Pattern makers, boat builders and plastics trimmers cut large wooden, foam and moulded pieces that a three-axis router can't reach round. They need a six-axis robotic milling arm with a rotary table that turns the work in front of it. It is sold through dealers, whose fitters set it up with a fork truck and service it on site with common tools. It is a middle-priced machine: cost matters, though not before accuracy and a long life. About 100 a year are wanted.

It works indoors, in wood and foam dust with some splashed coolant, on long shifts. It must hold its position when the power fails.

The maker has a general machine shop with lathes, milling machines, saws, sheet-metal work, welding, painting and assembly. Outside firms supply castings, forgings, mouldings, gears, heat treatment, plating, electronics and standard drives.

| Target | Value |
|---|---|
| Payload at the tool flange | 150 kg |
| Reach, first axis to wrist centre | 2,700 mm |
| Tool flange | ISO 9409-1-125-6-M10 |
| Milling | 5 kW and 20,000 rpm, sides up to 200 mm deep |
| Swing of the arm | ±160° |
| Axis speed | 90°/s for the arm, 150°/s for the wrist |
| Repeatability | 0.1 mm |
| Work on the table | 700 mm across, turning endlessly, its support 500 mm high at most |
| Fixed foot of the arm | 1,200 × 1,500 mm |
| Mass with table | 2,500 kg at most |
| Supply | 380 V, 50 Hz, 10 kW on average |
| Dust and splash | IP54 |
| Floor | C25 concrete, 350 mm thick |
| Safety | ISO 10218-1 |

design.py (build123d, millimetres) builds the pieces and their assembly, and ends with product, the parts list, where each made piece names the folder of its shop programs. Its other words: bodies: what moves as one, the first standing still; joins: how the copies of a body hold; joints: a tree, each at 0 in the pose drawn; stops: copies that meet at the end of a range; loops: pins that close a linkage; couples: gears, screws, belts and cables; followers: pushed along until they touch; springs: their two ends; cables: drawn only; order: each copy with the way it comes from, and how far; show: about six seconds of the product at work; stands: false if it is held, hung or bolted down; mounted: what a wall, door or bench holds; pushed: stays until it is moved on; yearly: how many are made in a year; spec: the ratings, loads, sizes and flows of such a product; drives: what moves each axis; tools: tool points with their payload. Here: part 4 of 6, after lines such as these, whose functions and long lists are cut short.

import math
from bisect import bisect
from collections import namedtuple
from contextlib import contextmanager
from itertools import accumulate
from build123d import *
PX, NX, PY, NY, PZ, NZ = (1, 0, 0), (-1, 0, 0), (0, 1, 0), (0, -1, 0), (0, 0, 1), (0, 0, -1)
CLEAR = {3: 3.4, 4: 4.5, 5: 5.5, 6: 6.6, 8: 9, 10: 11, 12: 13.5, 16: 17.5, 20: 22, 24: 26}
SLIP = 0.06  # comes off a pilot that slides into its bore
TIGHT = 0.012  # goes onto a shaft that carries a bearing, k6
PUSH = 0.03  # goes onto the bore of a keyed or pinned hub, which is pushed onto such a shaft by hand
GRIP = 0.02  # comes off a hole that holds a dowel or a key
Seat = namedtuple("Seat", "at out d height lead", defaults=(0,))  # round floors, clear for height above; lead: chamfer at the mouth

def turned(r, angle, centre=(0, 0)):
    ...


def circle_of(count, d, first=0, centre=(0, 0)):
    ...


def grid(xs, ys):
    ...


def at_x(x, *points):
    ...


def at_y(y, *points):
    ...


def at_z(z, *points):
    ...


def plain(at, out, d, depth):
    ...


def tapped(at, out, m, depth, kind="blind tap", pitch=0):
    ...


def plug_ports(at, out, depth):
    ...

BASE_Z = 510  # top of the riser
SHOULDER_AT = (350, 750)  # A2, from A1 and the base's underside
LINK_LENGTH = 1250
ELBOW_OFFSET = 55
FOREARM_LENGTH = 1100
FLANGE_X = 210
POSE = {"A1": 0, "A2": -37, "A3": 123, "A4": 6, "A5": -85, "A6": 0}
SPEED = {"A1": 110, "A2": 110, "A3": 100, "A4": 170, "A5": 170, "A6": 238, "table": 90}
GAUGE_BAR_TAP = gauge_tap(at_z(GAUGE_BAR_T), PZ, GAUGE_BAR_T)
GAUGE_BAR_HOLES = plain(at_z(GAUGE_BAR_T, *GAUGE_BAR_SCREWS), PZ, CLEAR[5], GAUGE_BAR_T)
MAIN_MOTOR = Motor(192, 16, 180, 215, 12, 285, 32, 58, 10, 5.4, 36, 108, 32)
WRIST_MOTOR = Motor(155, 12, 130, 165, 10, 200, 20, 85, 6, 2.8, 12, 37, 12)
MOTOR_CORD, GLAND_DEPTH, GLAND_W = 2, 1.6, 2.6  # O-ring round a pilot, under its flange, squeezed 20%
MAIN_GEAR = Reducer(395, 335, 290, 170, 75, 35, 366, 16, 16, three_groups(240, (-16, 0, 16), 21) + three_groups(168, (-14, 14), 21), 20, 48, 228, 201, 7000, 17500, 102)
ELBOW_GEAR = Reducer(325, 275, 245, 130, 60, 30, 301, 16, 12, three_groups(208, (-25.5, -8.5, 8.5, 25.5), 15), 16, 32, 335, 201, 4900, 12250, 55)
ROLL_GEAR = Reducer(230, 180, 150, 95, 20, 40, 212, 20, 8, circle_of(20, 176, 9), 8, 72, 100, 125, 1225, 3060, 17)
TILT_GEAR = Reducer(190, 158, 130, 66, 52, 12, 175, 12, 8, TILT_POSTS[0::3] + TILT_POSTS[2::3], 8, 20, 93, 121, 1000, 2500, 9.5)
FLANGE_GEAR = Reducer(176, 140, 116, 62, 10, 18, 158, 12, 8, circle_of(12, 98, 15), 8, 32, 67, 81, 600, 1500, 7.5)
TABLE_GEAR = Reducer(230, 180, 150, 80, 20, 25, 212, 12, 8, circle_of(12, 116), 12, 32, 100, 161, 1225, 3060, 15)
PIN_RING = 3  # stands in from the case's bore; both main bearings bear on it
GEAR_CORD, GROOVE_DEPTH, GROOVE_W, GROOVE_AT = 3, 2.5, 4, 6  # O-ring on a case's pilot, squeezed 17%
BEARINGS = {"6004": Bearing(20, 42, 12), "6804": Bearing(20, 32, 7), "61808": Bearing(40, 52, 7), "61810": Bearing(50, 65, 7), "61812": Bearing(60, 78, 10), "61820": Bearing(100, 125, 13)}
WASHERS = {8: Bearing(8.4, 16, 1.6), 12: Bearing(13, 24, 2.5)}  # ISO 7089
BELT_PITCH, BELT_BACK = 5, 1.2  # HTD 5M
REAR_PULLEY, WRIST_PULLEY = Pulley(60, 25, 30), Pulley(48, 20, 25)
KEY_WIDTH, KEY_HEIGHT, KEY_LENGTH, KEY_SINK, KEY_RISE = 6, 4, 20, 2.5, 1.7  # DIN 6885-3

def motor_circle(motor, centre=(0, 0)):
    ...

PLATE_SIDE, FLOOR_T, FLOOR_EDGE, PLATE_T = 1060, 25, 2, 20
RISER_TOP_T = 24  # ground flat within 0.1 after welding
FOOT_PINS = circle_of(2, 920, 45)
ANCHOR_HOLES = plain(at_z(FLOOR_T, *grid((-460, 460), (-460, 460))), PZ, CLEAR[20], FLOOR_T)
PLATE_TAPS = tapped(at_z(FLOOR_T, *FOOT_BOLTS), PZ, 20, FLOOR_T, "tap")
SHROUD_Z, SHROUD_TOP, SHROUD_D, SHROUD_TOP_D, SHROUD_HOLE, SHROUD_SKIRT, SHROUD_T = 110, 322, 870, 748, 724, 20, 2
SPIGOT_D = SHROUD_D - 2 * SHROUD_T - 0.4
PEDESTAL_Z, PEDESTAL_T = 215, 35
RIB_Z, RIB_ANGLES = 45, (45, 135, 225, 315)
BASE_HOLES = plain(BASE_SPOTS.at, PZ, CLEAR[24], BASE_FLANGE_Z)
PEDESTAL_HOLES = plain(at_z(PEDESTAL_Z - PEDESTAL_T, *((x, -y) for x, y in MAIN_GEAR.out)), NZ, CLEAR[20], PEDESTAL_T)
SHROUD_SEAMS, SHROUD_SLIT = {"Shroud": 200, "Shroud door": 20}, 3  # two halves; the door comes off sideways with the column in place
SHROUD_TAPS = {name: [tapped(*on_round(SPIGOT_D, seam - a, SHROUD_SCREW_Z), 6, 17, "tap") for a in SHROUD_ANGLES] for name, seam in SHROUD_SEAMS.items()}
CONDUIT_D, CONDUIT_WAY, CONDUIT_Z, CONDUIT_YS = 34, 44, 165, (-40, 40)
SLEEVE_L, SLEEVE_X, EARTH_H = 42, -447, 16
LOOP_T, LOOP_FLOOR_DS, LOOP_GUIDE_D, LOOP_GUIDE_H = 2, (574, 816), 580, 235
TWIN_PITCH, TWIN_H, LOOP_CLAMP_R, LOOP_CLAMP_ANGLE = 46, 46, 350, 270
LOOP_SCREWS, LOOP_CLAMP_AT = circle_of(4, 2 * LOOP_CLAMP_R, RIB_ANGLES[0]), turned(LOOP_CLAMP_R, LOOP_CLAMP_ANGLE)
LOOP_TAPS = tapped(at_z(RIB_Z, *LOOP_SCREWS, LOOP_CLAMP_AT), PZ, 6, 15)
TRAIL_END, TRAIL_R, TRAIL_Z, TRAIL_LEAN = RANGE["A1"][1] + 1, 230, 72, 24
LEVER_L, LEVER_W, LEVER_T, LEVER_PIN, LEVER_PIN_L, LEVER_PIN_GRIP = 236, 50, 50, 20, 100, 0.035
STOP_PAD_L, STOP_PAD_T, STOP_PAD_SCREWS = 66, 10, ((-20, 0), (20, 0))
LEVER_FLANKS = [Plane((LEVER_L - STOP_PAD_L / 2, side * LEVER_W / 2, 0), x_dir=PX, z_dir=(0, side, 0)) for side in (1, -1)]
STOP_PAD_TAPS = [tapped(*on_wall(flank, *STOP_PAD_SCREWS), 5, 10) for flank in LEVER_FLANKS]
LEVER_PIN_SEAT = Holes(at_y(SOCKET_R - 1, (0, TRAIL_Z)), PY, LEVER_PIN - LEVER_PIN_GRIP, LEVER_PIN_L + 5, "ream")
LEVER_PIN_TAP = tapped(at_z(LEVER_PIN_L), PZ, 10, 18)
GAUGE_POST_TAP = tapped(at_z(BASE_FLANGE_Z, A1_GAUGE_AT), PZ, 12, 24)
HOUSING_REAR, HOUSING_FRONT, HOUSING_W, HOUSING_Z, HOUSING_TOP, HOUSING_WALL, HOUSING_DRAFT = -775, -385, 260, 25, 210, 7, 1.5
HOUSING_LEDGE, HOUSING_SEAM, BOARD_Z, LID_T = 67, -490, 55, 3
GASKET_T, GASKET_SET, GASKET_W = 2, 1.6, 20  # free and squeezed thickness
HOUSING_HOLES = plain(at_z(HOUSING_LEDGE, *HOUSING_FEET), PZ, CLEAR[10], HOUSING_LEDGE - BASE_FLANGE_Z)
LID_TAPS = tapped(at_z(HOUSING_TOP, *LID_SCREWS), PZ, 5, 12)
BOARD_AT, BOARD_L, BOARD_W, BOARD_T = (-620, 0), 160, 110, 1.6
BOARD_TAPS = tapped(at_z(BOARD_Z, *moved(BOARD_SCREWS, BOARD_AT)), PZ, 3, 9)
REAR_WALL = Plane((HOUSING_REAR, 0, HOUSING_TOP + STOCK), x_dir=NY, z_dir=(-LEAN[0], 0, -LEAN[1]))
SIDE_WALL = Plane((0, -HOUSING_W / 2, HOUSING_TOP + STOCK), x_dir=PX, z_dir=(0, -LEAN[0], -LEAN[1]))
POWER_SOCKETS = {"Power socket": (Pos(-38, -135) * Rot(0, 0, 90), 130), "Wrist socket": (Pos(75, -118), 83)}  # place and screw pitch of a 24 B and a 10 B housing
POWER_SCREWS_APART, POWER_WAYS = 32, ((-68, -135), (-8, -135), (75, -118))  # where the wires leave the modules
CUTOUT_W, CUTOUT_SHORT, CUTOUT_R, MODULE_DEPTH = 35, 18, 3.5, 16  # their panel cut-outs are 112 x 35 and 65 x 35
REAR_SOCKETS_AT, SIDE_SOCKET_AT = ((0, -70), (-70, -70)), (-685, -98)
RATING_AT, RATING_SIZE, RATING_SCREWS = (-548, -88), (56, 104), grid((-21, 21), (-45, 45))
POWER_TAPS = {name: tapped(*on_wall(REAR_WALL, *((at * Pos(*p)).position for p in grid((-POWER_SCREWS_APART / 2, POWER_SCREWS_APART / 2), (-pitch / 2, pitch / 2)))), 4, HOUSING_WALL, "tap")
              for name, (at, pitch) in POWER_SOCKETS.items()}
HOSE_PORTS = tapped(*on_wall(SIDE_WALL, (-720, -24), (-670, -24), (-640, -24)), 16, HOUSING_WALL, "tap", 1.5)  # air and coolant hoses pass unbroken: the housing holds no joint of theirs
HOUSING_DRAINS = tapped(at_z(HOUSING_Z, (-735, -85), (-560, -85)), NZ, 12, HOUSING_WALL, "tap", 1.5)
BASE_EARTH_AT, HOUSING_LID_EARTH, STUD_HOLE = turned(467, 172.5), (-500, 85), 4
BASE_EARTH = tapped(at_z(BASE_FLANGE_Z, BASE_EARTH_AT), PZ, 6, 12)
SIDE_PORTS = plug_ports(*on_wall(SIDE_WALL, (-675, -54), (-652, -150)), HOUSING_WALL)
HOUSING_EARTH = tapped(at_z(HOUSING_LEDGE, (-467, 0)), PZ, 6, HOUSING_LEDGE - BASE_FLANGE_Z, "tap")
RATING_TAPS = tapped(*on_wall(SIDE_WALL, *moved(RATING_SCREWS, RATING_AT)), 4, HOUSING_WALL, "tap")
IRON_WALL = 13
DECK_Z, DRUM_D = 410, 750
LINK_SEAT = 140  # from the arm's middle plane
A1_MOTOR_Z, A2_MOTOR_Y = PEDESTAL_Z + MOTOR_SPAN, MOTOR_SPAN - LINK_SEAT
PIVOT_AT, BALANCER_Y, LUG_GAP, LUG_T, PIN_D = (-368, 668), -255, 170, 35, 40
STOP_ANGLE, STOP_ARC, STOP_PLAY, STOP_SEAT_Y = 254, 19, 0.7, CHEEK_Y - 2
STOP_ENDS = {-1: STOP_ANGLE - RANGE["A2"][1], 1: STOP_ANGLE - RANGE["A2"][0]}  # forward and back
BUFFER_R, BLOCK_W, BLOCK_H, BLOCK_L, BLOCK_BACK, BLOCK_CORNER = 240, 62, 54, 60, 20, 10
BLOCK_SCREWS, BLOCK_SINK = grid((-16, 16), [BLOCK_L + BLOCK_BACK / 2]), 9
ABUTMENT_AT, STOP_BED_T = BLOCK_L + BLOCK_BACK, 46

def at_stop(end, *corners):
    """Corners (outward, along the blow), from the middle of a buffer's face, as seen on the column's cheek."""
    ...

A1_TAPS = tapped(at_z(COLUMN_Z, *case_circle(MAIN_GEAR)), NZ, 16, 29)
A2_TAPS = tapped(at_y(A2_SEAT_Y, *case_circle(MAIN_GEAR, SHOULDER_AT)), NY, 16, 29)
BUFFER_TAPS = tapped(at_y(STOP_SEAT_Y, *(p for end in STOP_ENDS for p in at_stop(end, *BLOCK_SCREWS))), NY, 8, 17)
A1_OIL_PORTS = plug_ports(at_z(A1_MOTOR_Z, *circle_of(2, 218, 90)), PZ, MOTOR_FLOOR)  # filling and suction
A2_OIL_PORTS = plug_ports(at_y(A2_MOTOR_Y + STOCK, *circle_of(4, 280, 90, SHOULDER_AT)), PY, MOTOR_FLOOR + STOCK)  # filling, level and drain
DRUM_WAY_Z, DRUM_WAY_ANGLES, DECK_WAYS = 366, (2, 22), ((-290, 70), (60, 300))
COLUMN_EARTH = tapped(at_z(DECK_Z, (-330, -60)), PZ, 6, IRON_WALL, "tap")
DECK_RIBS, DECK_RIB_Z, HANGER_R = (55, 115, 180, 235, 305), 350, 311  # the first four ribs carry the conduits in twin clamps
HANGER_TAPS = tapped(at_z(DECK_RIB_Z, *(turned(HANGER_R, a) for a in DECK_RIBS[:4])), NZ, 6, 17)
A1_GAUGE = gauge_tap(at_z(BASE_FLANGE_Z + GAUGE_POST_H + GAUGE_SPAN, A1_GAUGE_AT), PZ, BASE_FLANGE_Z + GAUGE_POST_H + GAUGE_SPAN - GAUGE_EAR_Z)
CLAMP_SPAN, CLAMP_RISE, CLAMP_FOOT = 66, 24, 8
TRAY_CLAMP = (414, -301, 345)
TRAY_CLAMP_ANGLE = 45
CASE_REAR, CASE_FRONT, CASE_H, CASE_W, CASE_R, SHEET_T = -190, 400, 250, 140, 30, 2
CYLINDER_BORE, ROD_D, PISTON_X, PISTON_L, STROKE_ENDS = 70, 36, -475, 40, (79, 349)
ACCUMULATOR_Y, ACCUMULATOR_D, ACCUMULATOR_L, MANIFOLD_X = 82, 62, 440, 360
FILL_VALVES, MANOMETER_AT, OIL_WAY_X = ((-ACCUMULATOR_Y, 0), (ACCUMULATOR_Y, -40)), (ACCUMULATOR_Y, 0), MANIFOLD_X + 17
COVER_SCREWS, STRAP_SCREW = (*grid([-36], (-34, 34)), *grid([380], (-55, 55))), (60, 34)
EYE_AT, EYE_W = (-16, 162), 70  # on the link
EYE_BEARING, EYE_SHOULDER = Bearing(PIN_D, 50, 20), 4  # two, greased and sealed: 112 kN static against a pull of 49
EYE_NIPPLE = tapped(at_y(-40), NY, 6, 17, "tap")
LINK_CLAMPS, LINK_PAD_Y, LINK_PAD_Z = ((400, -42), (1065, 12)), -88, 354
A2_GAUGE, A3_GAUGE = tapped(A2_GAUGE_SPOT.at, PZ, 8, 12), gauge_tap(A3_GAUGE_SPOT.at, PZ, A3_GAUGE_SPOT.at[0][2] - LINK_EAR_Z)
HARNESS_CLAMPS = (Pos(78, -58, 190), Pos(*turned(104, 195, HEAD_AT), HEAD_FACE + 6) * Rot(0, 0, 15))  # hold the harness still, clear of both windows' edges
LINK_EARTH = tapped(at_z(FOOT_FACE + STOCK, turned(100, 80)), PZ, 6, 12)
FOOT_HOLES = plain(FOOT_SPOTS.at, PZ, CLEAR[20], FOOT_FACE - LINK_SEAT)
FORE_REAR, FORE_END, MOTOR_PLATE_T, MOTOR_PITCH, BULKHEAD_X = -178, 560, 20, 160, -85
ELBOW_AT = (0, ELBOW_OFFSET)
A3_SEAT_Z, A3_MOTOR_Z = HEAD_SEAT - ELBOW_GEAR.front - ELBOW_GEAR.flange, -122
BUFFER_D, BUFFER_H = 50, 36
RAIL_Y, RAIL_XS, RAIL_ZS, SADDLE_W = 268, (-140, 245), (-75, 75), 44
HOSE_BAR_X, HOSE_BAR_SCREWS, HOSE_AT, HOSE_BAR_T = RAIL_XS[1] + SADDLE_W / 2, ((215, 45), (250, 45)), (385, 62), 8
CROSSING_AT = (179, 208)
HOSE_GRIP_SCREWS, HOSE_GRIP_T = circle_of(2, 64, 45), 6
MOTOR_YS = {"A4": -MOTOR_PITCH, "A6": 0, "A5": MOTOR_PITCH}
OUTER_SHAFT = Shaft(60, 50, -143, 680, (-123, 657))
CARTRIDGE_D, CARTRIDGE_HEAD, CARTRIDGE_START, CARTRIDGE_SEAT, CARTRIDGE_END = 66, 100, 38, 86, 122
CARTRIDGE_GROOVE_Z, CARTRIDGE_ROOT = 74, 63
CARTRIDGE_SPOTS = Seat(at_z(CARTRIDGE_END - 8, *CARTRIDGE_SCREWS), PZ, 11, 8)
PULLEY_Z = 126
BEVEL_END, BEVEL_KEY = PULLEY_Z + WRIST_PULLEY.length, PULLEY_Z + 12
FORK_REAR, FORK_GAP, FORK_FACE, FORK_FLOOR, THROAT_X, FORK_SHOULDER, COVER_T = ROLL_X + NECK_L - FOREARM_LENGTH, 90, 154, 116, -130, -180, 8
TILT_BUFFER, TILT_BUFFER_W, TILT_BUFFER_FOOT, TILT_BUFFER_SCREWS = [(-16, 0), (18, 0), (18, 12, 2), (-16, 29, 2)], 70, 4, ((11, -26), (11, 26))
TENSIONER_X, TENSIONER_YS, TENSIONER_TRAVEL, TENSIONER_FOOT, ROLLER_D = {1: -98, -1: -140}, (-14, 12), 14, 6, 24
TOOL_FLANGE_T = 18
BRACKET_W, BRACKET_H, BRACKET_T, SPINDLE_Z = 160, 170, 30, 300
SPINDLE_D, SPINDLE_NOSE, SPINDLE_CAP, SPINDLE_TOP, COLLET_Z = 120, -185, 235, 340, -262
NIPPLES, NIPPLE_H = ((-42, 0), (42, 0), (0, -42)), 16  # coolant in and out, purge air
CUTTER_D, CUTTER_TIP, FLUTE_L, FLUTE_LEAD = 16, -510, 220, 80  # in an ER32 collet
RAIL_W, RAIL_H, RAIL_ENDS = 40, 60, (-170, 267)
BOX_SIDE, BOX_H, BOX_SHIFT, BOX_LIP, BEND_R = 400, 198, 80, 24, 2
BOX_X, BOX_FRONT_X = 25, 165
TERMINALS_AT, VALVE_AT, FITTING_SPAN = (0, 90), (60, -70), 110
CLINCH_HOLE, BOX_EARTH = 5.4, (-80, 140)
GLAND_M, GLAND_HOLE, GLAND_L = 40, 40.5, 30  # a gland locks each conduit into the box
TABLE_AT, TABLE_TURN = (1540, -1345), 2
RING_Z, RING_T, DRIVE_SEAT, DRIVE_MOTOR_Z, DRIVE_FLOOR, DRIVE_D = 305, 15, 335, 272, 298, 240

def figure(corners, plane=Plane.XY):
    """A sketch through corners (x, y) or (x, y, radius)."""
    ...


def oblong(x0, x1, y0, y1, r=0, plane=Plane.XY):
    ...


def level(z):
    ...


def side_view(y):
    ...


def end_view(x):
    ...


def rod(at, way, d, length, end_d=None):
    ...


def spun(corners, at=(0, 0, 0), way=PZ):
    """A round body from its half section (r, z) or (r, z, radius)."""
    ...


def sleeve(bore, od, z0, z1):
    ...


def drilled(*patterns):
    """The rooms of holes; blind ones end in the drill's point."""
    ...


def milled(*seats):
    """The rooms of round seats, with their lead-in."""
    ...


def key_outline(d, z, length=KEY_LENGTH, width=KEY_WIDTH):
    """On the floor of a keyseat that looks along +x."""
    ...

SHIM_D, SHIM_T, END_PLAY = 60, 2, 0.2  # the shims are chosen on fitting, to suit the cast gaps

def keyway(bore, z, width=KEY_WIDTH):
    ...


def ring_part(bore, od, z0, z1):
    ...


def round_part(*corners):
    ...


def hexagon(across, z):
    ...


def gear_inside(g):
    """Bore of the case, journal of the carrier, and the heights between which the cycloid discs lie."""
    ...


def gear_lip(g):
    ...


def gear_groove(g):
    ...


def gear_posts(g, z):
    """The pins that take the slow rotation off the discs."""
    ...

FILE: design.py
def make_reducer_discs(g):
    bore, _, low, high = gear_inside(g)
    thick = (high - low) / 2 - 1
    with BuildPart() as discs:
        for side, z in ((1, low + 0.5), (-1, high - 0.5 - thick)):
            with BuildSketch(level(z)):
                with Locations((side, 0)):
                    Circle(bore / 2 - PIN_RING - 1.5)
                Circle(g.input / 2 + 0.5, mode=Mode.SUBTRACT)
                for (x, y, _), d in gear_posts(g, z):
                    with Locations((x + side, y)):
                        Circle(d / 2 + 1.05, mode=Mode.SUBTRACT)
            extrude(amount=thick)
    return discs.part


def make_reducer_bearings(g):
    bore, journal, low, high = gear_inside(g)
    with BuildPart() as pair:
        revolve(sleeve(journal, bore, high, gear_lip(g) - 0.08 * g.length - 0.05), Axis.Z)
        revolve(sleeve(journal, bore, -0.93 * g.length + 0.05, low), Axis.Z)
    return pair.part


def make_reducer_seal(g):
    return ring_part(g.hub, gear_inside(g)[0], gear_lip(g) - 0.07 * g.length, gear_lip(g))


def input_hub(g):
    """Diameter, bore, depth and key of the hub by which an input gear sits on its shaft."""
    through = g.feed - 0.2 * g.length
    bore, deep, key = {ROLL_GEAR: (OUTER_SHAFT.d, through, KEY_WIDTH), FLANGE_GEAR: (20, 28, KEY_WIDTH), TABLE_GEAR: (WRIST_MOTOR.shaft, through, KEY_WIDTH)}.get(g, (MAIN_MOTOR.shaft, 54, MAIN_MOTOR.key))
    return max(g.input, bore + 12), bore, deep, key


def input_tap(g):
    d, bore, *_ = input_hub(g)
    return tapped(at_y(d / 2, (0, 12 - g.feed)), PY, 5, (d - bore) / 2, "tap")


def make_reducer_input(g):
    top, end = -0.2 * g.length, -g.feed
    with BuildPart() as shaft:
        if g is TILT_GEAR:
            add(round_part((0, top), (g.input + TIGHT, top), (g.input + TIGHT, end, 1), (0, end)))
            extrude(key_outline(g.input, end + 13, width=KEY_WIDTH - 0.02), KEY_HEIGHT)
        else:
            d, bore, deep, key = input_hub(g)
            add([round_part((0, top), (g.input, top, 1), (g.input, end), (0, end)), rod((0, 0, end), PZ, d, min(deep + 6, top - end - 1))])
            add(milled(Seat(at_z(end + deep), NZ, bore + PUSH, deep, 0.5)), mode=Mode.SUBTRACT)
            extrude(keyway(bore, end, key), deep, mode=Mode.SUBTRACT)
            add(drilled(input_tap(g)), mode=Mode.SUBTRACT)
    return shaft.part


def make_outer_ring(b):
    gap = b.bore + 0.32 * (b.od - b.bore) + 0.1
    return round_part((gap, 0.3), (gap + 0.3 * (b.od - b.bore), 0.3), (gap + 0.3 * (b.od - b.bore), 0), (b.od, 0, 0.5), (b.od, b.width, 0.5), (gap + 0.3 * (b.od - b.bore), b.width),
                      (gap + 0.3 * (b.od - b.bore), b.width - 0.3), (gap, b.width - 0.3), (gap, 0.7 * b.width), (gap - 1.2, b.width / 2), (gap, 0.3 * b.width))


def make_inner_ring(b):
    race = b.bore + 0.32 * (b.od - b.bore)
    return round_part((b.bore, 0, 0.5), (race, 0), (race, 0.3 * b.width), (race - 1.2, b.width / 2), (race, 0.7 * b.width), (race, b.width), (b.bore, b.width, 0.5))


def pitch_radius(pulley):
    return pulley.teeth * BELT_PITCH / (2 * math.pi)


def pulley_tap(pulley, bore):
    return tapped(at_y(pitch_radius(pulley), (0, pulley.length / 2)), PY, 5, pitch_radius(pulley) - bore / 2, "tap")


def make_pulley(pulley, bore, flanged=True):
    r = pitch_radius(pulley) - 0.6
    groove = ((0, -1.7), (2.2, -1.0), (2.2, 1.0), (0, 1.7))
    with BuildPart() as wheel:
        extrude(figure([turned(r - deep, k * 360 / pulley.teeth + math.degrees(u / r)) for k in range(pulley.teeth) for deep, u in groove], level(1.5)), pulley.length - 3)
        add([rod((0, 0, z), PZ, 2 * r + (7 if flanged else -5), 1.5) for z in (0, pulley.length - 1.5)])
        add(rod((0, 0, 0), PZ, bore + PUSH, pulley.length), mode=Mode.SUBTRACT)
        extrude(keyway(bore, 0), pulley.length, mode=Mode.SUBTRACT)
        add(drilled(pulley_tap(pulley, bore)), mode=Mode.SUBTRACT)
    return wheel.part


def make_belt(pulley, span):
    r = pitch_radius(pulley)
    half = span + math.pi * r

    def point(s, inward):
        back, s = divmod(s % (2 * half), half)
        x, y = (s, r - inward) if s < span else turned(r - inward, 90 - math.degrees((s - span) / r), (span, 0))
        return (span - x, -y) if back else (x, y)

    tooth = ((-1.6, 0.57), (-0.8, 2.6), (0.8, 2.6), (1.6, 0.57))
    with BuildPart() as belt:
        with BuildSketch(level((pulley.length - pulley.belt) / 2)):
            with Locations((span / 2, 0)):
                SlotCenterToCenter(span, 2 * (r + BELT_BACK))
            add(figure([point(k * BELT_PITCH + u, inward) for k in range(round(2 * half / BELT_PITCH)) for u, inward in tooth]), mode=Mode.SUBTRACT)
        extrude(amount=pulley.belt)
    return belt.part

def make_tensioner():
    y = pitch_radius(WRIST_PULLEY) + BELT_BACK + ROLLER_D / 2
    with BuildPart() as tensioner:
        with BuildSketch():
            add(oblong(-12, 12, TENSIONER_YS[0] - 10, y + 10, 4))
            with Locations(*((0, screw + TENSIONER_TRAVEL / 2) for screw in TENSIONER_YS)):
                SlotCenterToCenter(TENSIONER_TRAVEL, CLEAR[6], rotation=90, mode=Mode.SUBTRACT)
        extrude(amount=TENSIONER_FOOT)
        add([rod((0, y, 0), PZ, 12, PULLEY_Z - FORK_FLOOR), rod((0, y, PULLEY_Z - FORK_FLOOR), PZ, ROLLER_D, WRIST_PULLEY.length)])
    return tensioner.part


def make_circlip(bore, od, width):
    with BuildPart() as clip:
        revolve(sleeve(bore, od, 0, width), Axis.Z)
        extrude(oblong(0, od, -3, 3), width, mode=Mode.SUBTRACT)
    return clip.part


def make_o_ring(bore, cord):
    with BuildPart() as ring:
        Torus((bore + cord) / 2, cord / 2)
    return ring.part


def make_shaft_seal(size):
    """Its open side, +z, faces the oil."""
    bore, od, width = size
    section = ((0.8, 1), (0.8, 0.3), (0.4, 0.3), (0.35, 0.85), (0.1, 0.85), (0, 0.7), (0.2, 0))
    return round_part((od + 0.2, 0, 0.5), (od + 0.2, width), *((bore + out * (od - bore), along * width) for out, along in section))


def make_key():
    with BuildPart() as key:
        extrude(key_outline(2 * KEY_SINK, 0, KEY_LENGTH - 0.1, KEY_WIDTH - 0.01), KEY_HEIGHT)
    return key.part


CYLINDER_TAPS = [*(tapped(at_z(side * (CASE_W / 2 - SHEET_T), *COVER_SCREWS, STRAP_SCREW), (0, 0, side), 6, 12, "tap") for side in (1, -1)),
                 tapped(at_x(MANIFOLD_X, (-ACCUMULATOR_Y, 0), (ACCUMULATOR_Y, 0)), NX, 20, 16, "tap", 1.5), plug_ports(at_x(CASE_FRONT + 10, *FILL_VALVES, MANOMETER_AT), PX, 12)]


def make_balancer_cylinder():
    inside = CASE_W / 2 - SHEET_T
    with BuildPart() as cylinder:
        extrude(oblong(-45, 75, -44, 44, 4), inside, both=True)
        Cylinder(35, LUG_GAP - 2 * SHIM_T - END_PLAY)
        add([rod((70, 0, 0), PX, 86, MANIFOLD_X - 60), rod((CASE_FRONT, 0, 0), PX, 56, 24)])
        extrude(oblong(-120, 120, -inside, inside, CASE_R, end_view(MANIFOLD_X)), CASE_FRONT - MANIFOLD_X + 1)
        plate = extrude(oblong(-CASE_H / 2 - 1, CASE_H / 2 + 1, -CASE_W / 2 - 1, CASE_W / 2 + 1, CASE_R, end_view(CASE_FRONT + 0.5)), 9.5, mode=Mode.PRIVATE)
        add(plate.chamfer(7, None, plate.edges().group_by(Axis.X)[-1]))
        add([rod((STROKE_ENDS[0], 0, 0), PX, CYLINDER_BORE, STROKE_ENDS[1] - STROKE_ENDS[0]), rod((0, 0, -LUG_GAP), PZ, PIN_D + 4, 2 * LUG_GAP)], mode=Mode.SUBTRACT)
        add(rod((STROKE_ENDS[1] - 1, 0, 0), PX, ROD_D + 8, 36), mode=Mode.SUBTRACT)
        add(rod((STROKE_ENDS[1], 0, 0), PX, ROD_D, 120), mode=Mode.SUBTRACT)
        add(rod((OIL_WAY_X, -ACCUMULATOR_Y, 0), PY, 8, 2 * ACCUMULATOR_Y), mode=Mode.SUBTRACT)  # oil ways
        add(rod((OIL_WAY_X, *MANOMETER_AT), NZ, 6, 3 - FILL_VALVES[1][1]), mode=Mode.SUBTRACT)
        add([rod(at, PX, 4, CASE_FRONT - OIL_WAY_X) for at in at_x(OIL_WAY_X, *FILL_VALVES, MANOMETER_AT)], mode=Mode.SUBTRACT)
        add(drilled(*CYLINDER_TAPS), mode=Mode.SUBTRACT)
    return cylinder.part


def make_balancer_rod():
    with BuildPart() as piston:
        add(rod((PISTON_X, 0, 0), PX, CYLINDER_BORE - SLIP, PISTON_L))
        add(rod((PISTON_X, 0, 0), PX, ROD_D - SLIP, -PISTON_X))
        add(rod((-76, 0, 0), PX, 56, 56))
        Cylinder(40, EYE_W - 2 * SHIM_T - END_PLAY)
        add(rod((0, 0, -EYE_W), PZ, EYE_BEARING.od - 4, 2 * EYE_W), mode=Mode.SUBTRACT)
        add([rod((0, 0, side * EYE_SHOULDER), (0, 0, side), EYE_BEARING.od - GRIP, EYE_W) for side in (1, -1)], mode=Mode.SUBTRACT)
        add(drilled(EYE_NIPPLE), mode=Mode.SUBTRACT)
    return piston.part


def make_bellows(length):
    folds = 8
    wave = [(54, 0), (54, 15), *((46 + 18 * (k % 2), 22 + (length - 44) * k / (2 * folds)) for k in range(2 * folds + 1)), (54, length - 15), (54, length)]
    return round_part(*wave, *((d + 5, z) for d, z in wave[::-1]))


def make_accumulator():
    d, s = ACCUMULATOR_D, ACCUMULATOR_L
    return round_part((8, -14), (20, -14), (20, 0), (34, 0), (34, 8), (d, 8, 10), (d, s, 10), (0, s), (0, s - 14), (d - 12, s - 14, 5), (d - 12, 22, 5), (8, 22))


def make_pressure_gauge():
    return round_part((0, -9), (10, -9), (10, 0), (16, 0), (16, 4), (40, 4, 2), (40, 20, 1), (35, 20), (35, 18), (0, 18))


def make_fill_valve():
    with BuildPart() as valve:
        add(round_part((0, -8), (10, -8, 0.5), (10, 0), (14, 0), (14, 14), (19, 14, 1), (19, 36, 2), (0, 36)))
        extrude(hexagon(17, 0), 8)
    return valve.part


def make_buffer():
    return round_part((CLEAR[16], 0), (BUFFER_D, 0, 2), (BUFFER_D, BUFFER_H, 4), (26, BUFFER_H), (26, BUFFER_H / 2), (CLEAR[16], BUFFER_H / 2))


def make_shoulder_buffer():
    half = BLOCK_W / 2
    with BuildPart() as block:
        extrude(figure([(-half, BLOCK_L), (half, BLOCK_L), (half, ABUTMENT_AT, BLOCK_CORNER), (-half, ABUTMENT_AT, BLOCK_CORNER)]), BLOCK_H)  # steel back
        extrude(oblong(1 - half, half - 1, 3, BLOCK_H - 1, 4, side_view(BLOCK_L)), BLOCK_L)
        add(milled(Seat(at_z(BLOCK_H - BLOCK_SINK, *BLOCK_SCREWS), PZ, 14, BLOCK_SINK)), mode=Mode.SUBTRACT)
        add(drilled(plain(at_z(BLOCK_H, *BLOCK_SCREWS), PZ, CLEAR[8], BLOCK_H)), mode=Mode.SUBTRACT)
    return block.part


def make_tilt_buffer():
    with BuildPart() as wedge:
        extrude(figure(TILT_BUFFER, Plane.XZ), TILT_BUFFER_W / 2, both=True)
        add(milled(Seat(at_z(TILT_BUFFER_FOOT, *TILT_BUFFER_SCREWS), PZ, 11, 30)), mode=Mode.SUBTRACT)
        add(drilled(plain(at_z(TILT_BUFFER_FOOT, *TILT_BUFFER_SCREWS), PZ, CLEAR[5], TILT_BUFFER_FOOT)), mode=Mode.SUBTRACT)
    return wedge.part


def make_stop_pad():
    with BuildPart() as pad:
        with BuildSketch():
            RectangleRounded(STOP_PAD_L, LEVER_T, 3)
        extrude(amount=STOP_PAD_T)
        add(milled(Seat(at_z(LID_T, *STOP_PAD_SCREWS), PZ, 11, STOP_PAD_T)), mode=Mode.SUBTRACT)
        add(drilled(plain(at_z(LID_T, *STOP_PAD_SCREWS), PZ, CLEAR[5], LID_T)), mode=Mode.SUBTRACT)
    return pad.part


def make_grease_nipple():
    with BuildPart() as nipple:
        add(round_part((2, -5), (6, -5), (6, 3), (4, 5), (4, 6), (6.5, 7.5), (4, 10), (2, 10)))
        extrude(hexagon(7, 0), 3)
    return nipple.part


def make_gauge_cartridge(pin):
    with BuildPart() as gauge:
        add(round_part((0, -pin), (4, 2 - pin), (4, -7), (8, -7), (8, 0), (12, 0), (12, 8), (16, 8), (16, 18, 1), (0, 18)))
        extrude(hexagon(14, 0), 5)
    return gauge.part


def make_screw_plug():
    with BuildPart() as plug:
        add(round_part((0, -7), (10, -7, 0.5), (10, 0), (14, 0), (14, 4, 0.5), (0, 4)))
        extrude(hexagon(5, 4), -5, mode=Mode.SUBTRACT)
    return plug.part


def make_taper_plug():
    with BuildPart() as plug:
        add(round_part((0, -8), (10, -8, 0.5), (10, 0), (0, 0)))
        extrude(hexagon(5, 0), -4, mode=Mode.SUBTRACT)
    return plug.part


def make_hose_gland():
    with BuildPart() as fitting:
        add(round_part((0, -8), (16, -8, 0.5), (16, 8), (18, 8), (18, 20, 3), (0, 20)))
        extrude(hexagon(20, 0), 5)
        add(rod((0, 0, -8), PZ, 8.2, 28), mode=Mode.SUBTRACT)
    return fitting.part


def make_drain_plug():
    with BuildPart() as plug:
        add(round_part((0, -HOUSING_WALL), (12, -HOUSING_WALL, 0.5), (12, 0), (0, 0)))
        extrude(hexagon(17, 0), 6)
        add(rod((0, 0, -HOUSING_WALL), PZ, 7, 20), mode=Mode.SUBTRACT)
    return plug.part


def make_earth_stud():
    with BuildPart() as stud:
        add(round_part((0, -9), (6, -9, 0.5), (6, EARTH_H, 0.5), (0, EARTH_H)))
        for z in (0, 8):
            extrude(hexagon(10, z), 5)
    return stud.part


def make_box_seal():
    with BuildPart() as tape:
        with BuildSketch():
            Rectangle(BOX_SIDE, BOX_SIDE)
            Rectangle(BOX_SIDE - 18, BOX_SIDE - 18, mode=Mode.SUBTRACT)
        extrude(amount=BEND_R + 1)  # the box's rim sinks in by a third
    return tape.part


def make_conduit_clamp():
    with BuildPart() as clamp:
        extrude(oblong(-14, 14, -CLAMP_SPAN / 2 - 8, CLAMP_SPAN / 2 + 8, 5), CLAMP_FOOT)
        extrude(figure([(-24, 1), (24, 1), (24, CLAMP_RISE + 23, 23), (-24, CLAMP_RISE + 23, 23)], Plane.YZ), 12, both=True)
        add([rod((side * 1.5, 0, CLAMP_RISE), (side, 0, 0), CONDUIT_D + 2, 20) for side in (1, -1)], mode=Mode.SUBTRACT)
        add(rod((-20, 0, CLAMP_RISE), PX, CONDUIT_D + 0.4, 40), mode=Mode.SUBTRACT)
        add(drilled(plain(at_z(CLAMP_FOOT, *circle_of(2, CLAMP_SPAN, 90)), PZ, CLEAR[6], CLAMP_FOOT)), mode=Mode.SUBTRACT)
    return clamp.part


def make_twin_clamp():
    with BuildPart() as clamp:
        extrude(oblong(1 - TWIN_PITCH, TWIN_PITCH - 1, 0, TWIN_H, 4, Plane.XZ), 15, both=True)
        add([rod((x, -20, TWIN_H / 2), PY, CONDUIT_D + 1, 40) for x, _ in circle_of(2, TWIN_PITCH)], mode=Mode.SUBTRACT)
        add(drilled(plain(at_z(TWIN_H), PZ, CLEAR[6], TWIN_H)), mode=Mode.SUBTRACT)
    return clamp.part


def make_hose_grip():
    with BuildPart() as grip:
        extrude(oblong(-30, 30, -30, 30, 7), HOSE_GRIP_T)
        add([rod((0, 0, 0), PZ, CONDUIT_WAY + 4, 20), rod((0, 0, 0), NZ, CONDUIT_WAY - 0.4, HOSE_BAR_T + 2)])
        add(rod((0, 0, -20), PZ, CONDUIT_D + 1, 40), mode=Mode.SUBTRACT)
        add(drilled(plain(at_z(HOSE_GRIP_T, *HOSE_GRIP_SCREWS), PZ, CLEAR[5], HOSE_GRIP_T)), mode=Mode.SUBTRACT)
    return grip.part


def make_grommet(wall):
    return round_part((CONDUIT_D + 1, -3), (CONDUIT_WAY + 3, -3, 1), (CONDUIT_WAY + 3, 0), (CONDUIT_WAY, 0), (CONDUIT_WAY, wall), (CONDUIT_WAY + 10, wall), (CONDUIT_WAY + 10, wall + 5, 2), (CONDUIT_D + 1, wall + 5))


def make_box_gland():
    with BuildPart() as fitting:
        add(round_part((0, -12), (GLAND_M, -12, 0.5), (GLAND_M, 0), (46, 0), (46, GLAND_L, 2), (0, GLAND_L)))
        extrude(hexagon(50, 0), 8)
        add(rod((0, 0, -20), PZ, CONDUIT_D + 1, 2 * GLAND_L), mode=Mode.SUBTRACT)
    return fitting.part


def make_gland_nut():
    with BuildPart() as nut:
        extrude(hexagon(50, 0), 7)
        add(rod((0, 0, 0), PZ, GLAND_M, 7), mode=Mode.SUBTRACT)
    return nut.part


def make_power_socket(pitch):
    half = pitch / 2
    holes = at_z(4, *grid((-POWER_SCREWS_APART / 2, POWER_SCREWS_APART / 2), (-half, half)))
    with BuildPart() as socket:
        extrude(oblong(-22, 22, -half - 5, half + 5, 4), 4)
        extrude(oblong(-17, 17, 11 - half, half - 11, CUTOUT_R), -MODULE_DEPTH)  # frame and modules
        extrude(oblong(-21, 21, 5.5 - half, half - 5.5, 5), 30)
        extrude(figure([(-half - 2, 24, 3), (half - 2, 24, 3), (half - 2, 38, 3), (-half - 8, 46, 3)], end_view(-26)), 52)  # locking lever
        extrude(oblong(-16, 16, 11 - half, half - 11, 3, level(14)), 40, mode=Mode.SUBTRACT)
        add([rod(p, PZ, 9, 50) for p in holes], mode=Mode.SUBTRACT)
        add(drilled(plain(holes, PZ, CLEAR[4], 4)), mode=Mode.SUBTRACT)
    return socket.part


def make_round_socket(d, key_angle):
    with BuildPart() as socket:
        add(round_part((0, -9), (20, -9, 0.5), (20, 0), (d, 0), (d, 26, 0.5), (d - 4, 26), (d - 4, 12), (0, 12)))
        extrude(hexagon(27, 0), 6)
        extrude(Rot(0, 0, key_angle) * oblong(d / 2 - 3.5, d / 2 - 1, -1, 1, plane=level(12)), 12)
    return socket.part


def make_terminal_strip():
    with BuildPart() as strip:
        extrude(oblong(-17, 17, -FITTING_SPAN / 2 - 8, FITTING_SPAN / 2 + 8), 4)
        with BuildSketch(level(4)):
            with GridLocations(1, 9, 1, 10):
                Rectangle(48, 8)
        extrude(amount=40)
        add(drilled(plain(at_z(4, *circle_of(2, FITTING_SPAN, 90)), PZ, CLEAR[4], 4)), mode=Mode.SUBTRACT)
    return strip.part


def make_air_valve():
    with BuildPart() as valve:
        extrude(oblong(-FITTING_SPAN / 2 - 8, FITTING_SPAN / 2 + 8, -14, 14, 3), 4)
        extrude(oblong(-45, 15, -11, 11, 2), 36)
        add(rod((15, 0, 22), PX, 26, 30))
        add(drilled(plain(at_z(4, *circle_of(2, FITTING_SPAN)), PZ, CLEAR[4], 4)), mode=Mode.SUBTRACT)
    return valve.part


def make_spindle_body():
    return round_part((50, SPINDLE_NOSE), (SPINDLE_D - 0.02, SPINDLE_NOSE, 6), (SPINDLE_D - 0.02, SPINDLE_CAP, 1), (30, SPINDLE_CAP), (30, 190), (96, 190), (96, 140), (61, 140), (61, -40), (96, -40), (96, -90), (50, -90))


def make_spindle_cap():
    with BuildPart() as cap:
        add(round_part((0, SPINDLE_TOP - 10), (104, SPINDLE_TOP - 10), (104, SPINDLE_CAP), (SPINDLE_D, SPINDLE_CAP, 1), (SPINDLE_D, SPINDLE_TOP, 4), (48, SPINDLE_TOP), (48, SPINDLE_TOP + 12, 2), (0, SPINDLE_TOP + 12)))
        add([rod(at, PZ, 14, NIPPLE_H) for at in at_z(SPINDLE_TOP, *NIPPLES)])
    return cap.part


def make_spindle_shaft():
    with BuildPart() as shaft:
        add(round_part((0, COLLET_Z + 50), (CUTTER_D, COLLET_Z + 50), (CUTTER_D, COLLET_Z), (62, COLLET_Z, 4), (62, COLLET_Z + 26, 2), (54, COLLET_Z + 26), (54, SPINDLE_NOSE - 0.2), (50 - SLIP, SPINDLE_NOSE - 0.2),
                       (50 - SLIP, -89.8), (60, -89.8), (60, 150), (30 - SLIP, 150), (30 - SLIP, 225), (0, 225)))
        with BuildSketch(level(COLLET_Z)):  # the nut's slots
            with PolarLocations(31, 6):
                Rectangle(8, 7)
        extrude(amount=14, mode=Mode.SUBTRACT)
        with BuildSketch(level(COLLET_Z + 40)):  # spanner flats
            with PolarLocations(30, 2):
                Rectangle(10, 40)
        extrude(amount=18, mode=Mode.SUBTRACT)
    return shaft.part


def make_cutter():
    with BuildPart() as cutter:
        add(spun([(0, CUTTER_TIP), (CUTTER_D / 2 + 0.01, CUTTER_TIP, 7), (CUTTER_D / 2 + 0.01, COLLET_Z + 50), (0, COLLET_Z + 50)]))
        gullet = oblong(3, 10, 0, 10, plane=level(CUTTER_TIP - 1)).face()
        flute = Solid.extrude_linear_with_rotation(gullet, (0, 0, CUTTER_TIP - 1), (0, 0, FLUTE_L), 360 * FLUTE_L / FLUTE_LEAD)
        for angle in (0, 180):
            add(Rot(0, 0, angle) * flute, mode=Mode.SUBTRACT)
    return cutter.part


def make_foot_pad():
    with BuildPart() as pad:
        add(spun([(0, 0), (53, 0, 3), (53, 17, 8), (22, 26, 6), (6, 26), (6, 12), (0, 12)]))
    return pad.part


def make_foot_stud():
    return round_part((0, 12), (12, 12), (12, 102, 1), (0, 102))


def make_anchor():
    """What stands above the floor of a bonded M20 anchor, with its nut and washer."""
    with BuildPart() as anchor:
        add(round_part((0, -FLOOR_T), (20, -FLOOR_T), (20, 0), (37, 0), (37, 3), (20, 3), (20, 32, 1), (0, 32)))
        extrude(hexagon(30, 3), 17)
    return anchor.part


def make_nut():
    with BuildPart() as nut:
        extrude(hexagon(18, 0), 10.8)
        add(rod((0, 0, 0), PZ, 12, 11), mode=Mode.SUBTRACT)
    return nut.part


def make_washer(m):
    return ring_part(*WASHERS[m][:2], 0, WASHERS[m].width)


def make_clinch_nut():
    return round_part((4, -0.9), (CLINCH_HOLE, -0.9), (CLINCH_HOLE, 0), (7.9, 0), (7.9, 2), (4, 2))


def make_clinch_stud():
    return round_part((0, 0), (4, 0), (4, 12, 0.4), (0, 12))


def make_dowel(d, length):
    return round_part((0, 0), (d, 0, 0.1 * d), (d, length, 0.1 * d), (0, length))


def make_pull_dowel():
    with BuildPart() as pin:
        add(make_dowel(LEVER_PIN, LEVER_PIN_L))
        add(drilled(LEVER_PIN_TAP), mode=Mode.SUBTRACT)
    return pin.part


def make_screw(kind, m, length):
    shank = [(0, -length), (m, -length, 0.5)]
    with BuildPart() as screw:
        if kind == "Bolt":
            add(round_part(*shank, (m, 0), (0, 0)))
            extrude(hexagon(1.5 * m, 0), 0.625 * m)
        elif kind == "Set screw":
            add(round_part(*shank, (m, 0), (0, 0)))
            extrude(hexagon(0.5 * m, 0), -0.4 * m, mode=Mode.SUBTRACT)
        elif kind == "Flat screw":
            add(round_part(*shank, (m, -0.62 * m), (2.24 * m, 0), (0, 0)))
            extrude(hexagon(0.66 * m, 0), -0.36 * m, mode=Mode.SUBTRACT)
        elif kind == "Button screw":
            head = {4: 7.6, 5: 9.5, 6: 10.5}[m]
            add(round_part(*shank, (m, 0), (head, 0), (head, 0.1 * m), (0.8 * head, 0.36 * m), (0.8 * m, 0.55 * m), (0, 0.55 * m)))
            extrude(hexagon(0.6 * m, 0.55 * m), -0.35 * m, mode=Mode.SUBTRACT)
        else:
            head = {3: 5.5, 4: 7, 5: 8.5, 6: 10, 8: 13, 10: 16}.get(m, 1.5 * m)
            add(round_part(*shank, (m, 0), (head, 0), (head, m, 0.08 * m), (0, m)))
            extrude(hexagon(0.8 * m, m), -0.55 * m, mode=Mode.SUBTRACT)
    return screw.part


# ---------------------------------------------------------------- the links' frames in the pose

def facing(at, out, x_dir=None):
    return Location(Plane(at, x_dir=x_dir, z_dir=out))


def forward(x):
    return facing((x, 0, 0), PX, PY)


def backward(x):
    return facing((x, 0, 0), NX, PY)


def up(z):
    return Pos(0, 0, z)


def spot(frame, point=(0, 0, 0)):
    return [round(v, 4) for v in (frame * Pos(*point)).position]


def heading(frame, way):
    return [round(v, 7) for v in ((frame * Pos(*way)).position - frame.position).normalized()]


FLIP = Rot(180, 0, 0)
FLOOR = Location()
BASE = up(BASE_Z)
COLUMN = BASE * Rot(0, 0, -POSE["A1"])
SHOULDER = COLUMN * facing(at_y(0, SHOULDER_AT)[0], NY, PX)
TRAIL = BASE * facing((0, TRAIL_R, TRAIL_Z), PY, PZ) * Rot(0, 0, -TRAIL_LEAN)
LINK = SHOULDER * Rot(0, 0, -POSE["A2"])
FORE = LINK * Pos(LINK_LENGTH, 0, 0) * Rot(0, 0, -POSE["A3"]) * Pos(0, -ELBOW_OFFSET, 0)
ROLLED = FORE * Rot(-POSE["A4"], 0, 0)
WRIST = ROLLED * Pos(FOREARM_LENGTH, 0, 0)
HAND = WRIST * Rot(0, 0, -POSE["A5"])
TOOL = HAND * forward(FLANGE_X) * Rot(0, 0, -POSE["A6"])
SPINDLE = TOOL * facing((0, 0, SPINDLE_Z), PX, PZ)
BOX = FORE * facing((BOX_X, RAIL_Y + RAIL_H, -BOX_SHIFT), PY, PX)
CROSSING = FORE * forward(HOSE_BAR_X) * Pos(*CROSSING_AT, HOSE_BAR_T)
TABLE = Pos(*TABLE_AT, 0) * Rot(0, 0, TABLE_TURN)
PIVOT, EYE = Vector(spot(COLUMN, at_y(BALANCER_Y, PIVOT_AT)[0])), Vector(spot(LINK, (*EYE_AT, -BALANCER_Y)))
BALANCER, BALANCER_L = facing(PIVOT, heading(COLUMN, NY), EYE - PIVOT), (EYE - PIVOT).length
BELLOWS_X = CASE_FRONT + 10
BELLOWS_L = BALANCER_L - 62 - BELLOWS_X

MOTORS = {"Main motor": MAIN_MOTOR, "Wrist motor": WRIST_MOTOR}
REDUCERS = {"Main reducer": MAIN_GEAR, "Elbow reducer": ELBOW_GEAR, "Roll reducer": ROLL_GEAR, "Tilt reducer": TILT_GEAR, "Flange reducer": FLANGE_GEAR, "Table reducer": TABLE_GEAR}
MOTOR_AT = {"A1": COLUMN * up(A1_MOTOR_Z) * FLIP * Rot(0, 0, 180), "A2": SHOULDER * up(-A2_MOTOR_Y) * Rot(0, 0, 180), "A3": FORE * Pos(*ELBOW_AT, A3_MOTOR_Z) * Rot(0, 0, -90),
            **{axis: FORE * Pos(0, y, 0) * forward(FORE_REAR - MOTOR_PLATE_T) * Rot(0, 0, -90) for axis, y in MOTOR_YS.items()}, "table": TABLE * up(DRIVE_MOTOR_Z) * Rot(0, 0, 90)}

# ---------------------------------------------------------------- every copy, in the order of assembly

PLACES, BODIES, JOINS, STEPS, MOTOR_OF, BELT_OF = {}, {}, [], [[]], {}, {}
REDUCER_OF = {axis: {"name": f"{kind} reducer"} for axis, kind in zip(SPEED, ("Main", "Main", "Elbow", "Roll", "Tilt", "Flange", "Table"))}


def new_copy(name, on, place):
    PLACES.setdefault(name, []).append(place)
    BODIES.setdefault(on, []).append(f"{name}-{len(PLACES[name])}")
    return BODIES[on][-1]


def step(copies, frame, way, travel):
    STEPS[-1].append({"put": copies, "from": heading(frame, way), "travel": travel})


def put(name, on, place, way=PZ, travel=60, **joins):
    """One copy on a body; it comes from that way in its own frame, and is joined to the copies named."""
    copy = new_copy(name, on, place)
    step([copy], place, way, travel)
    JOINS.extend([copy, other, how] for how, other in joins.items())
    return copy


def put_in(name, on, frame, holes, lift=0, travel=20):
    """One copy in each hole, lifted by what lies between."""
    copies = [new_copy(name, on, frame * facing(at, holes.out) * up(lift)) for at in holes.at]
    step(copies, frame, holes.out, travel)
    return copies


def screws(m, length, on, frame, holes, lift=0, kind="Cap screw"):
    return put_in(f"{kind} M{m}x{length}", on, frame, holes, lift, length + 2)


def screws_from_the_side(m, length, on, frame, holes, reach, lift=0, kind="Cap screw"):
    """Screws round the frame's z axis that pass under something on their way in."""
    for at in holes.at:
        copy = new_copy(f"{kind} M{m}x{length}", on, frame * Pos(*at) * up(lift))
        STEPS[-1].append({"put": [copy], "path": [[v * far for v in heading(frame, way)] for way, far in ((PZ, length + 2), ((*at[:2], 0), reach))]})


@contextmanager
def built_aside(name, frame, way, travel):
    STEPS.append([])
    yield
    steps = STEPS.pop()
    STEPS[-1].append({"group": name, "steps": steps})
    step(["@" + name], frame, way, travel)


def washed_screws(m, length, on, frame, holes):
    put_in(f"Washer M{m}", on, frame, holes)
    screws(m, length, on, frame, holes, WASHERS[m].width)


def put_motor(axis, name, on, spins, rotor_at=None, pulley_at=None, sealed=False):
    """A motor goes in with its pulley, or its reducer's input gear, on the shaft."""
    m, at = MOTORS[name], MOTOR_AT[axis]
    parts = {part: new_copy(f"{name} {part}", on, at) for part in ("case", "stator", "bearings", "brake", "resolver")}
    parts["rotor"] = new_copy(f"{name} rotor", spins, rotor_at or at)
    if sealed:
        put(f"O-ring {m.pilot}x{MOTOR_CORD}", on, at * up(GLAND_DEPTH - MOTOR_CORD / 2), NZ, 20)
    with built_aside(f"{axis} motor", at, NZ, m.length + m.reach):
        step(list(parts.values()), at, NZ, m.length)
        if pulley_at:
            parts["pulley"] = put_wheel("Motor pulley", spins, pulley_at, PZ, 40, pulley_tap(REAR_PULLEY, m.shaft))
        elif not rotor_at:
            put_input(axis, spins, REDUCER_OF[axis]["feed"])
    holes = plain(at_z(-m.flange, *motor_circle(m)), NZ, 0, 0)
    if pulley_at:
        washed_screws(8, 30, on, at, holes)
    else:
        screws(m.m, {10: 25, 12: 35}[m.m], on, at, holes)
    MOTOR_OF[axis] = {**parts, "size": m}


def put_input(axis, on, place):
    """A reducer's input gear is supplied loose, and is fixed to the shaft that drives it."""
    name = REDUCER_OF[axis]["name"]
    REDUCER_OF[axis]["input"] = put_wheel(f"{name} input", on, place, PZ, 90, input_tap(REDUCERS[name]))


def put_reducer(axis, case, carrier, way, turn=0):
    """case and carrier: the body and the place of each; turn: the way that the input's keyway looks."""
    unit, (on, at) = REDUCER_OF[axis], case
    name, g = unit["name"], REDUCERS[unit["name"]]
    members = {"case": case, "bearings": case, "seal": case, "carrier": carrier, "discs": carrier}
    if g is TILT_GEAR:  # sealed at both ends, with an input shaft of its own
        members["input"] = (f"{axis} input", at)
    parts = {part: new_copy(f"{name} {part}", *member) for part, member in members.items()}
    with built_aside(f"{axis} reducer", at, way, g.length + 40):
        step(list(parts.values()), at, way, g.length)
        put(f"O-ring {g.body - 2 * GROOVE_DEPTH:g}x{GEAR_CORD}", on, at * up(gear_groove(g)), PZ if g is TILT_GEAR else NZ, g.length)
    unit.update(parts, size=g, feed=at * Rot(0, 0, turn))


def put_bearing(size, place, way, housing, shaft, travel=30):
    """housing and shaft: the body of each ring, and the copy that it is pressed to."""
    rings = [new_copy(f"Bearing {size} {ring}", on, place) for ring, (on, _) in (("outer", housing), ("inner", shaft))]
    step(rings, place, way, travel)
    JOINS.extend([ring, other, "press"] for ring, (_, other) in zip(rings, (housing, shaft)))


def put_seal(name, on, place, way, housing, travel=30):
    put(name, on, place, way, travel, press=housing)


def put_gland_ring(pilot, on, face, way=PZ):
    """face: of the piece with the gland, which lies under it."""
    put(f"O-ring {pilot}x{MOTOR_CORD}", on, face * up(MOTOR_CORD / 2 - GLAND_DEPTH), way, 20)


def put_plugs(on, frame, *ports):
    for port in ports:
        put_in("Taper plug", on, frame, port)


def put_gauge_bar(on, place):
    put("Gauge bar", on, place, travel=20)
    screws(5, 16, on, place, GAUGE_BAR_HOLES)
    return on, place, GAUGE_BAR_TAP


def put_gauge(on, frame, tap):
    put_in("Gauge cartridge", on, frame, tap, travel=30)


def put_twin_clamp(on, place):
    put("Twin clamp", on, place, travel=30)
    screws(6, 60, on, place, plain(at_z(TWIN_H), PZ, 0, 0))


def put_key(on, shaft_at, d, z, shaft):
    put("Key", on, shaft_at * Pos(d / 2 - KEY_SINK, 0, z), PX, 6, press=shaft)


def put_wheel(name, on, place, way, travel, tap):
    """A pulley or gear on a key, with its set screw."""
    with built_aside(f"{name.lower()} of {on}", place, way, travel):
        wheel = put(name, on, place)
        length = min(6, round(tap.depth))
        put_in(f"Set screw M5x{length}", on, place, tap, length - tap.depth, tap.depth + 1)
    return wheel


def put_cartridge(on, spins, at, turn, feeds=None):
    shaft_at, shaft = at * Rot(0, 0, turn), f"Bevel shaft-{len(PLACES.get('Bevel shaft', [])) + 1}"
    with built_aside(spins, at, PZ, 150):
        cartridge = put("Cartridge", on, at)
        put("Mesh shim", on, at * up(CARTRIDGE_SEAT), NZ)
        put(f"O-ring {CARTRIDGE_ROOT:g}x{MOTOR_CORD}", on, at * up(CARTRIDGE_GROOVE_Z), NZ, 45)
        put_seal("Cartridge seal", on, at * up(CARTRIDGE_START + 22) * FLIP, PZ, cartridge)
        with built_aside(f"{spins} with its bearing", at, NZ, 120):  # a slotted plate behind the teeth pushes the outer ring home
            put("Bevel shaft", spins, shaft_at)
            put_bearing("6004", at * up(CARTRIDGE_START), PZ, (on, cartridge), (spins, shaft), 120)
        put_bearing("6004", at * up(CARTRIDGE_END - BEARINGS["6004"].width), PZ, (on, cartridge), (spins, shaft), 50)  # pushed by both rings at once
        put_key(spins, shaft_at, 20, BEVEL_KEY, shaft)
        if feeds:
            put_input(feeds, spins, shaft_at * up(FLANGE_X - TOOL_FLANGE_T))
    screws(6, 40, on, at, CARTRIDGE_SPOTS)


def put_belt(name, on, place):
    STEPS[-1].append({"put": [new_copy(name, on, place)], "in_place": "wound"})
    return BODIES[on][-1]


def put_clamp(on, place):
    put("Conduit clamp", on, place, travel=20)
    screws(6, 16, on, place, plain(at_z(CLAMP_FOOT, *circle_of(2, CLAMP_SPAN, 90)), PZ, 0, 0))


def put_shroud(name, way, travel):
    put(name, "frame", BASE * Rot(0, 0, SHROUD_SEAMS[name]) * up(SHROUD_TOP) * FLIP, way, travel)
    for holes in SHROUD_TAPS[name]:
        screws(6, 12, "frame", BASE, holes, (SHROUD_D - SPIGOT_D) / 2, "Button screw")


def build_riser():
    put("Floor plate", "frame", FLOOR)
    put_in("Anchor", "frame", FLOOR, ANCHOR_HOLES, travel=30)
    with built_aside("riser", FLOOR, PZ, 50):  # MAG fillet welds, inside and outside
        foot = put("Riser foot", "frame", up(FLOOR_T))
        tube = put("Riser tube", "frame", up(FLOOR_T + PLATE_T), weld=foot)
        top = put("Riser top", "frame", up(BASE_Z - RISER_TOP_T), weld=tube)
    screws_from_the_side(20, 40, "frame", FLOOR, PLATE_TAPS, 300, PLATE_T, "Bolt")
    for at in at_z(-10, *FOOT_PINS):
        put("Dowel 10x20", "frame", BASE * Pos(*at), press=top)

def build_base():
    gear_at = up(PEDESTAL_Z) * FLIP
    with built_aside("base and column", BASE, PZ, 50):
        base = put("Base", "frame", BASE)
        with built_aside("trailing stop", TRAIL, PX, 160):
            put("Stop lever", "trailing stop", TRAIL)
            for flank, taps in zip(LEVER_FLANKS, STOP_PAD_TAPS):
                put("Stop pad", "trailing stop", TRAIL * Location(flank), travel=20)
                screws(5, 10, "trailing stop", TRAIL, taps, LID_T, "Button screw")
        put("Pull dowel", "frame", BASE * facing(LEVER_PIN_SEAT.at[0], PY) * up(-LEVER_PIN_L), travel=280, press=base)
        with built_aside("loop trough", BASE, PZ, 270):  # TIG stitches inside
            floor = put("Loop floor", "frame", BASE * up(RIB_Z))
            put("Loop guide", "frame", BASE * up(RIB_Z + LOOP_T), weld=floor)
        screws(6, 12, "frame", BASE, LOOP_TAPS._replace(at=LOOP_TAPS.at[:-1]), LOOP_T, "Button screw")
        put_twin_clamp("frame", BASE * Pos(*LOOP_CLAMP_AT, RIB_Z + LOOP_T) * Rot(0, 0, LOOP_CLAMP_ANGLE))
        put_shroud("Shroud", NZ, 220)
        put_in("Stud M12x40", "frame", BASE, GAUGE_POST_TAP, 20, 25)
        put_in("Gauge post", "frame", BASE, GAUGE_POST_TAP, travel=25)
        with built_aside("column", COLUMN, PZ, 130):
            put("Column", "column", COLUMN)
            for at, angle in zip(HANGER_TAPS.at, DECK_RIBS):
                put_twin_clamp("column", COLUMN * Pos(*at) * Rot(0, 0, angle) * FLIP)
            put_reducer("A1", ("column", COLUMN * gear_at), ("frame", BASE * gear_at), PZ, 180)
            screws(16, 60, "column", COLUMN, A1_TAPS, MAIN_GEAR.flange)
        screws(20, 70, "frame", BASE, PEDESTAL_HOLES)
    screws_from_the_side(24, 100, "frame", BASE, BASE_HOLES, 400, kind="Bolt")
    put_shroud("Shroud door", PY, 450)  # once the conduits are laid
    put_gauge("column", COLUMN, A1_GAUGE)
    put_plugs("column", COLUMN, A1_OIL_PORTS)
    put_motor("A1", "Main motor", "column", "A1 rotor", sealed=True)
    put("Connector housing", "frame", BASE, NX)
    screws(10, 30, "frame", BASE, HOUSING_HOLES)
    for at in at_x(SLEEVE_X, *grid(CONDUIT_YS, [CONDUIT_Z])):
        put("Conduit sleeve", "frame", BASE * facing(at, PX), NZ, 45, press="Connector housing-1")
    for holes in (HOUSING_EARTH, BASE_EARTH):
        put_in("Earth stud", "frame", BASE, holes)
    put("Resolver board", "frame", BASE * Pos(*BOARD_AT, BOARD_Z), travel=170)
    screws(3, 8, "frame", BASE, BOARD_TAPS, BOARD_T)
    for name, (at, _) in POWER_SOCKETS.items():
        put(name, "frame", BASE * Location(REAR_WALL) * at)
        screws(4, 12, "frame", BASE, POWER_TAPS[name], 4)
    for name, wall, at in zip(("Data socket", "Spindle socket", "Valve socket"), (REAR_WALL, REAR_WALL, SIDE_WALL), (*REAR_SOCKETS_AT, SIDE_SOCKET_AT)):
        put(name, "frame", BASE * Location(wall) * Pos(*at), travel=20)
    put_in("Screw plug", "frame", BASE, SIDE_PORTS)
    put_in("Hose gland", "frame", BASE, HOSE_PORTS)
    put_in("Drain plug", "frame", BASE, HOUSING_DRAINS)
    put("Rating plate", "frame", BASE * Location(SIDE_WALL) * Pos(*RATING_AT))
    screws(4, 8, "frame", BASE, RATING_TAPS, SHEET_T, "Button screw")
    put("Housing gasket", "frame", BASE * up(HOUSING_TOP))
    with built_aside("housing lid", BASE, PZ, 60):
        lid = put("Housing lid", "frame", BASE * up(HOUSING_TOP + GASKET_SET))
        put("Clinch stud M4x12", "frame", BASE * Pos(*HOUSING_LID_EARTH, HOUSING_TOP + GASKET_SET + LID_T) * FLIP, NZ, 15, press=lid)
    screws(5, 12, "frame", BASE, LID_TAPS, GASKET_SET + LID_T, "Button screw")


def build_shoulder():
    gear_at = SHOULDER * up(LINK_SEAT)
    put_reducer("A2", ("column", gear_at), ("link", LINK * up(LINK_SEAT)), PZ, 180)
    screws(16, 60, "column", COLUMN, A2_TAPS, MAIN_GEAR.flange)
    put_plugs("column", COLUMN, A2_OIL_PORTS)
    put_motor("A2", "Main motor", "column", "A2 rotor", sealed=True)
    for end in STOP_ENDS:
        face, side = (Vector(p) for p in at_y(STOP_SEAT_Y, *at_stop(end, (0, 0), (end, 0))))
        put("Shoulder buffer", "column", COLUMN * facing(face, NY, side - face), travel=100)
    screws(8, 60, "column", COLUMN, BUFFER_TAPS, BLOCK_H - BLOCK_SINK)
    put_in("Earth stud", "column", COLUMN, COLUMN_EARTH)
    for at in at_z(DECK_Z - IRON_WALL, *DECK_WAYS):
        put("Deck grommet", "column", COLUMN * Pos(*at), travel=25, snap="Column-1")
    for angle in DRUM_WAY_ANGLES:
        put("Conduit sleeve", "column", COLUMN * Rot(0, 0, angle) * up(DRUM_WAY_Z) * backward(DRUM_D / 2 + 8), NZ, 45, press="Column-1")
    put_clamp("column", COLUMN * Pos(*TRAY_CLAMP) * Rot(0, 0, TRAY_CLAMP_ANGLE))
    put("Link arm", "link", LINK)
    screws(20, 70, "link", LINK, FOOT_HOLES)
    for at in (*(Pos(x, y, LINK_PAD_Z) for x, y in LINK_CLAMPS), *HARNESS_CLAMPS):
        put_clamp("link", LINK * at)
    put_in("Earth stud", "link", LINK, LINK_EARTH)
    put_in("Shoulder gauge", "link", LINK, A2_GAUGE, travel=55)
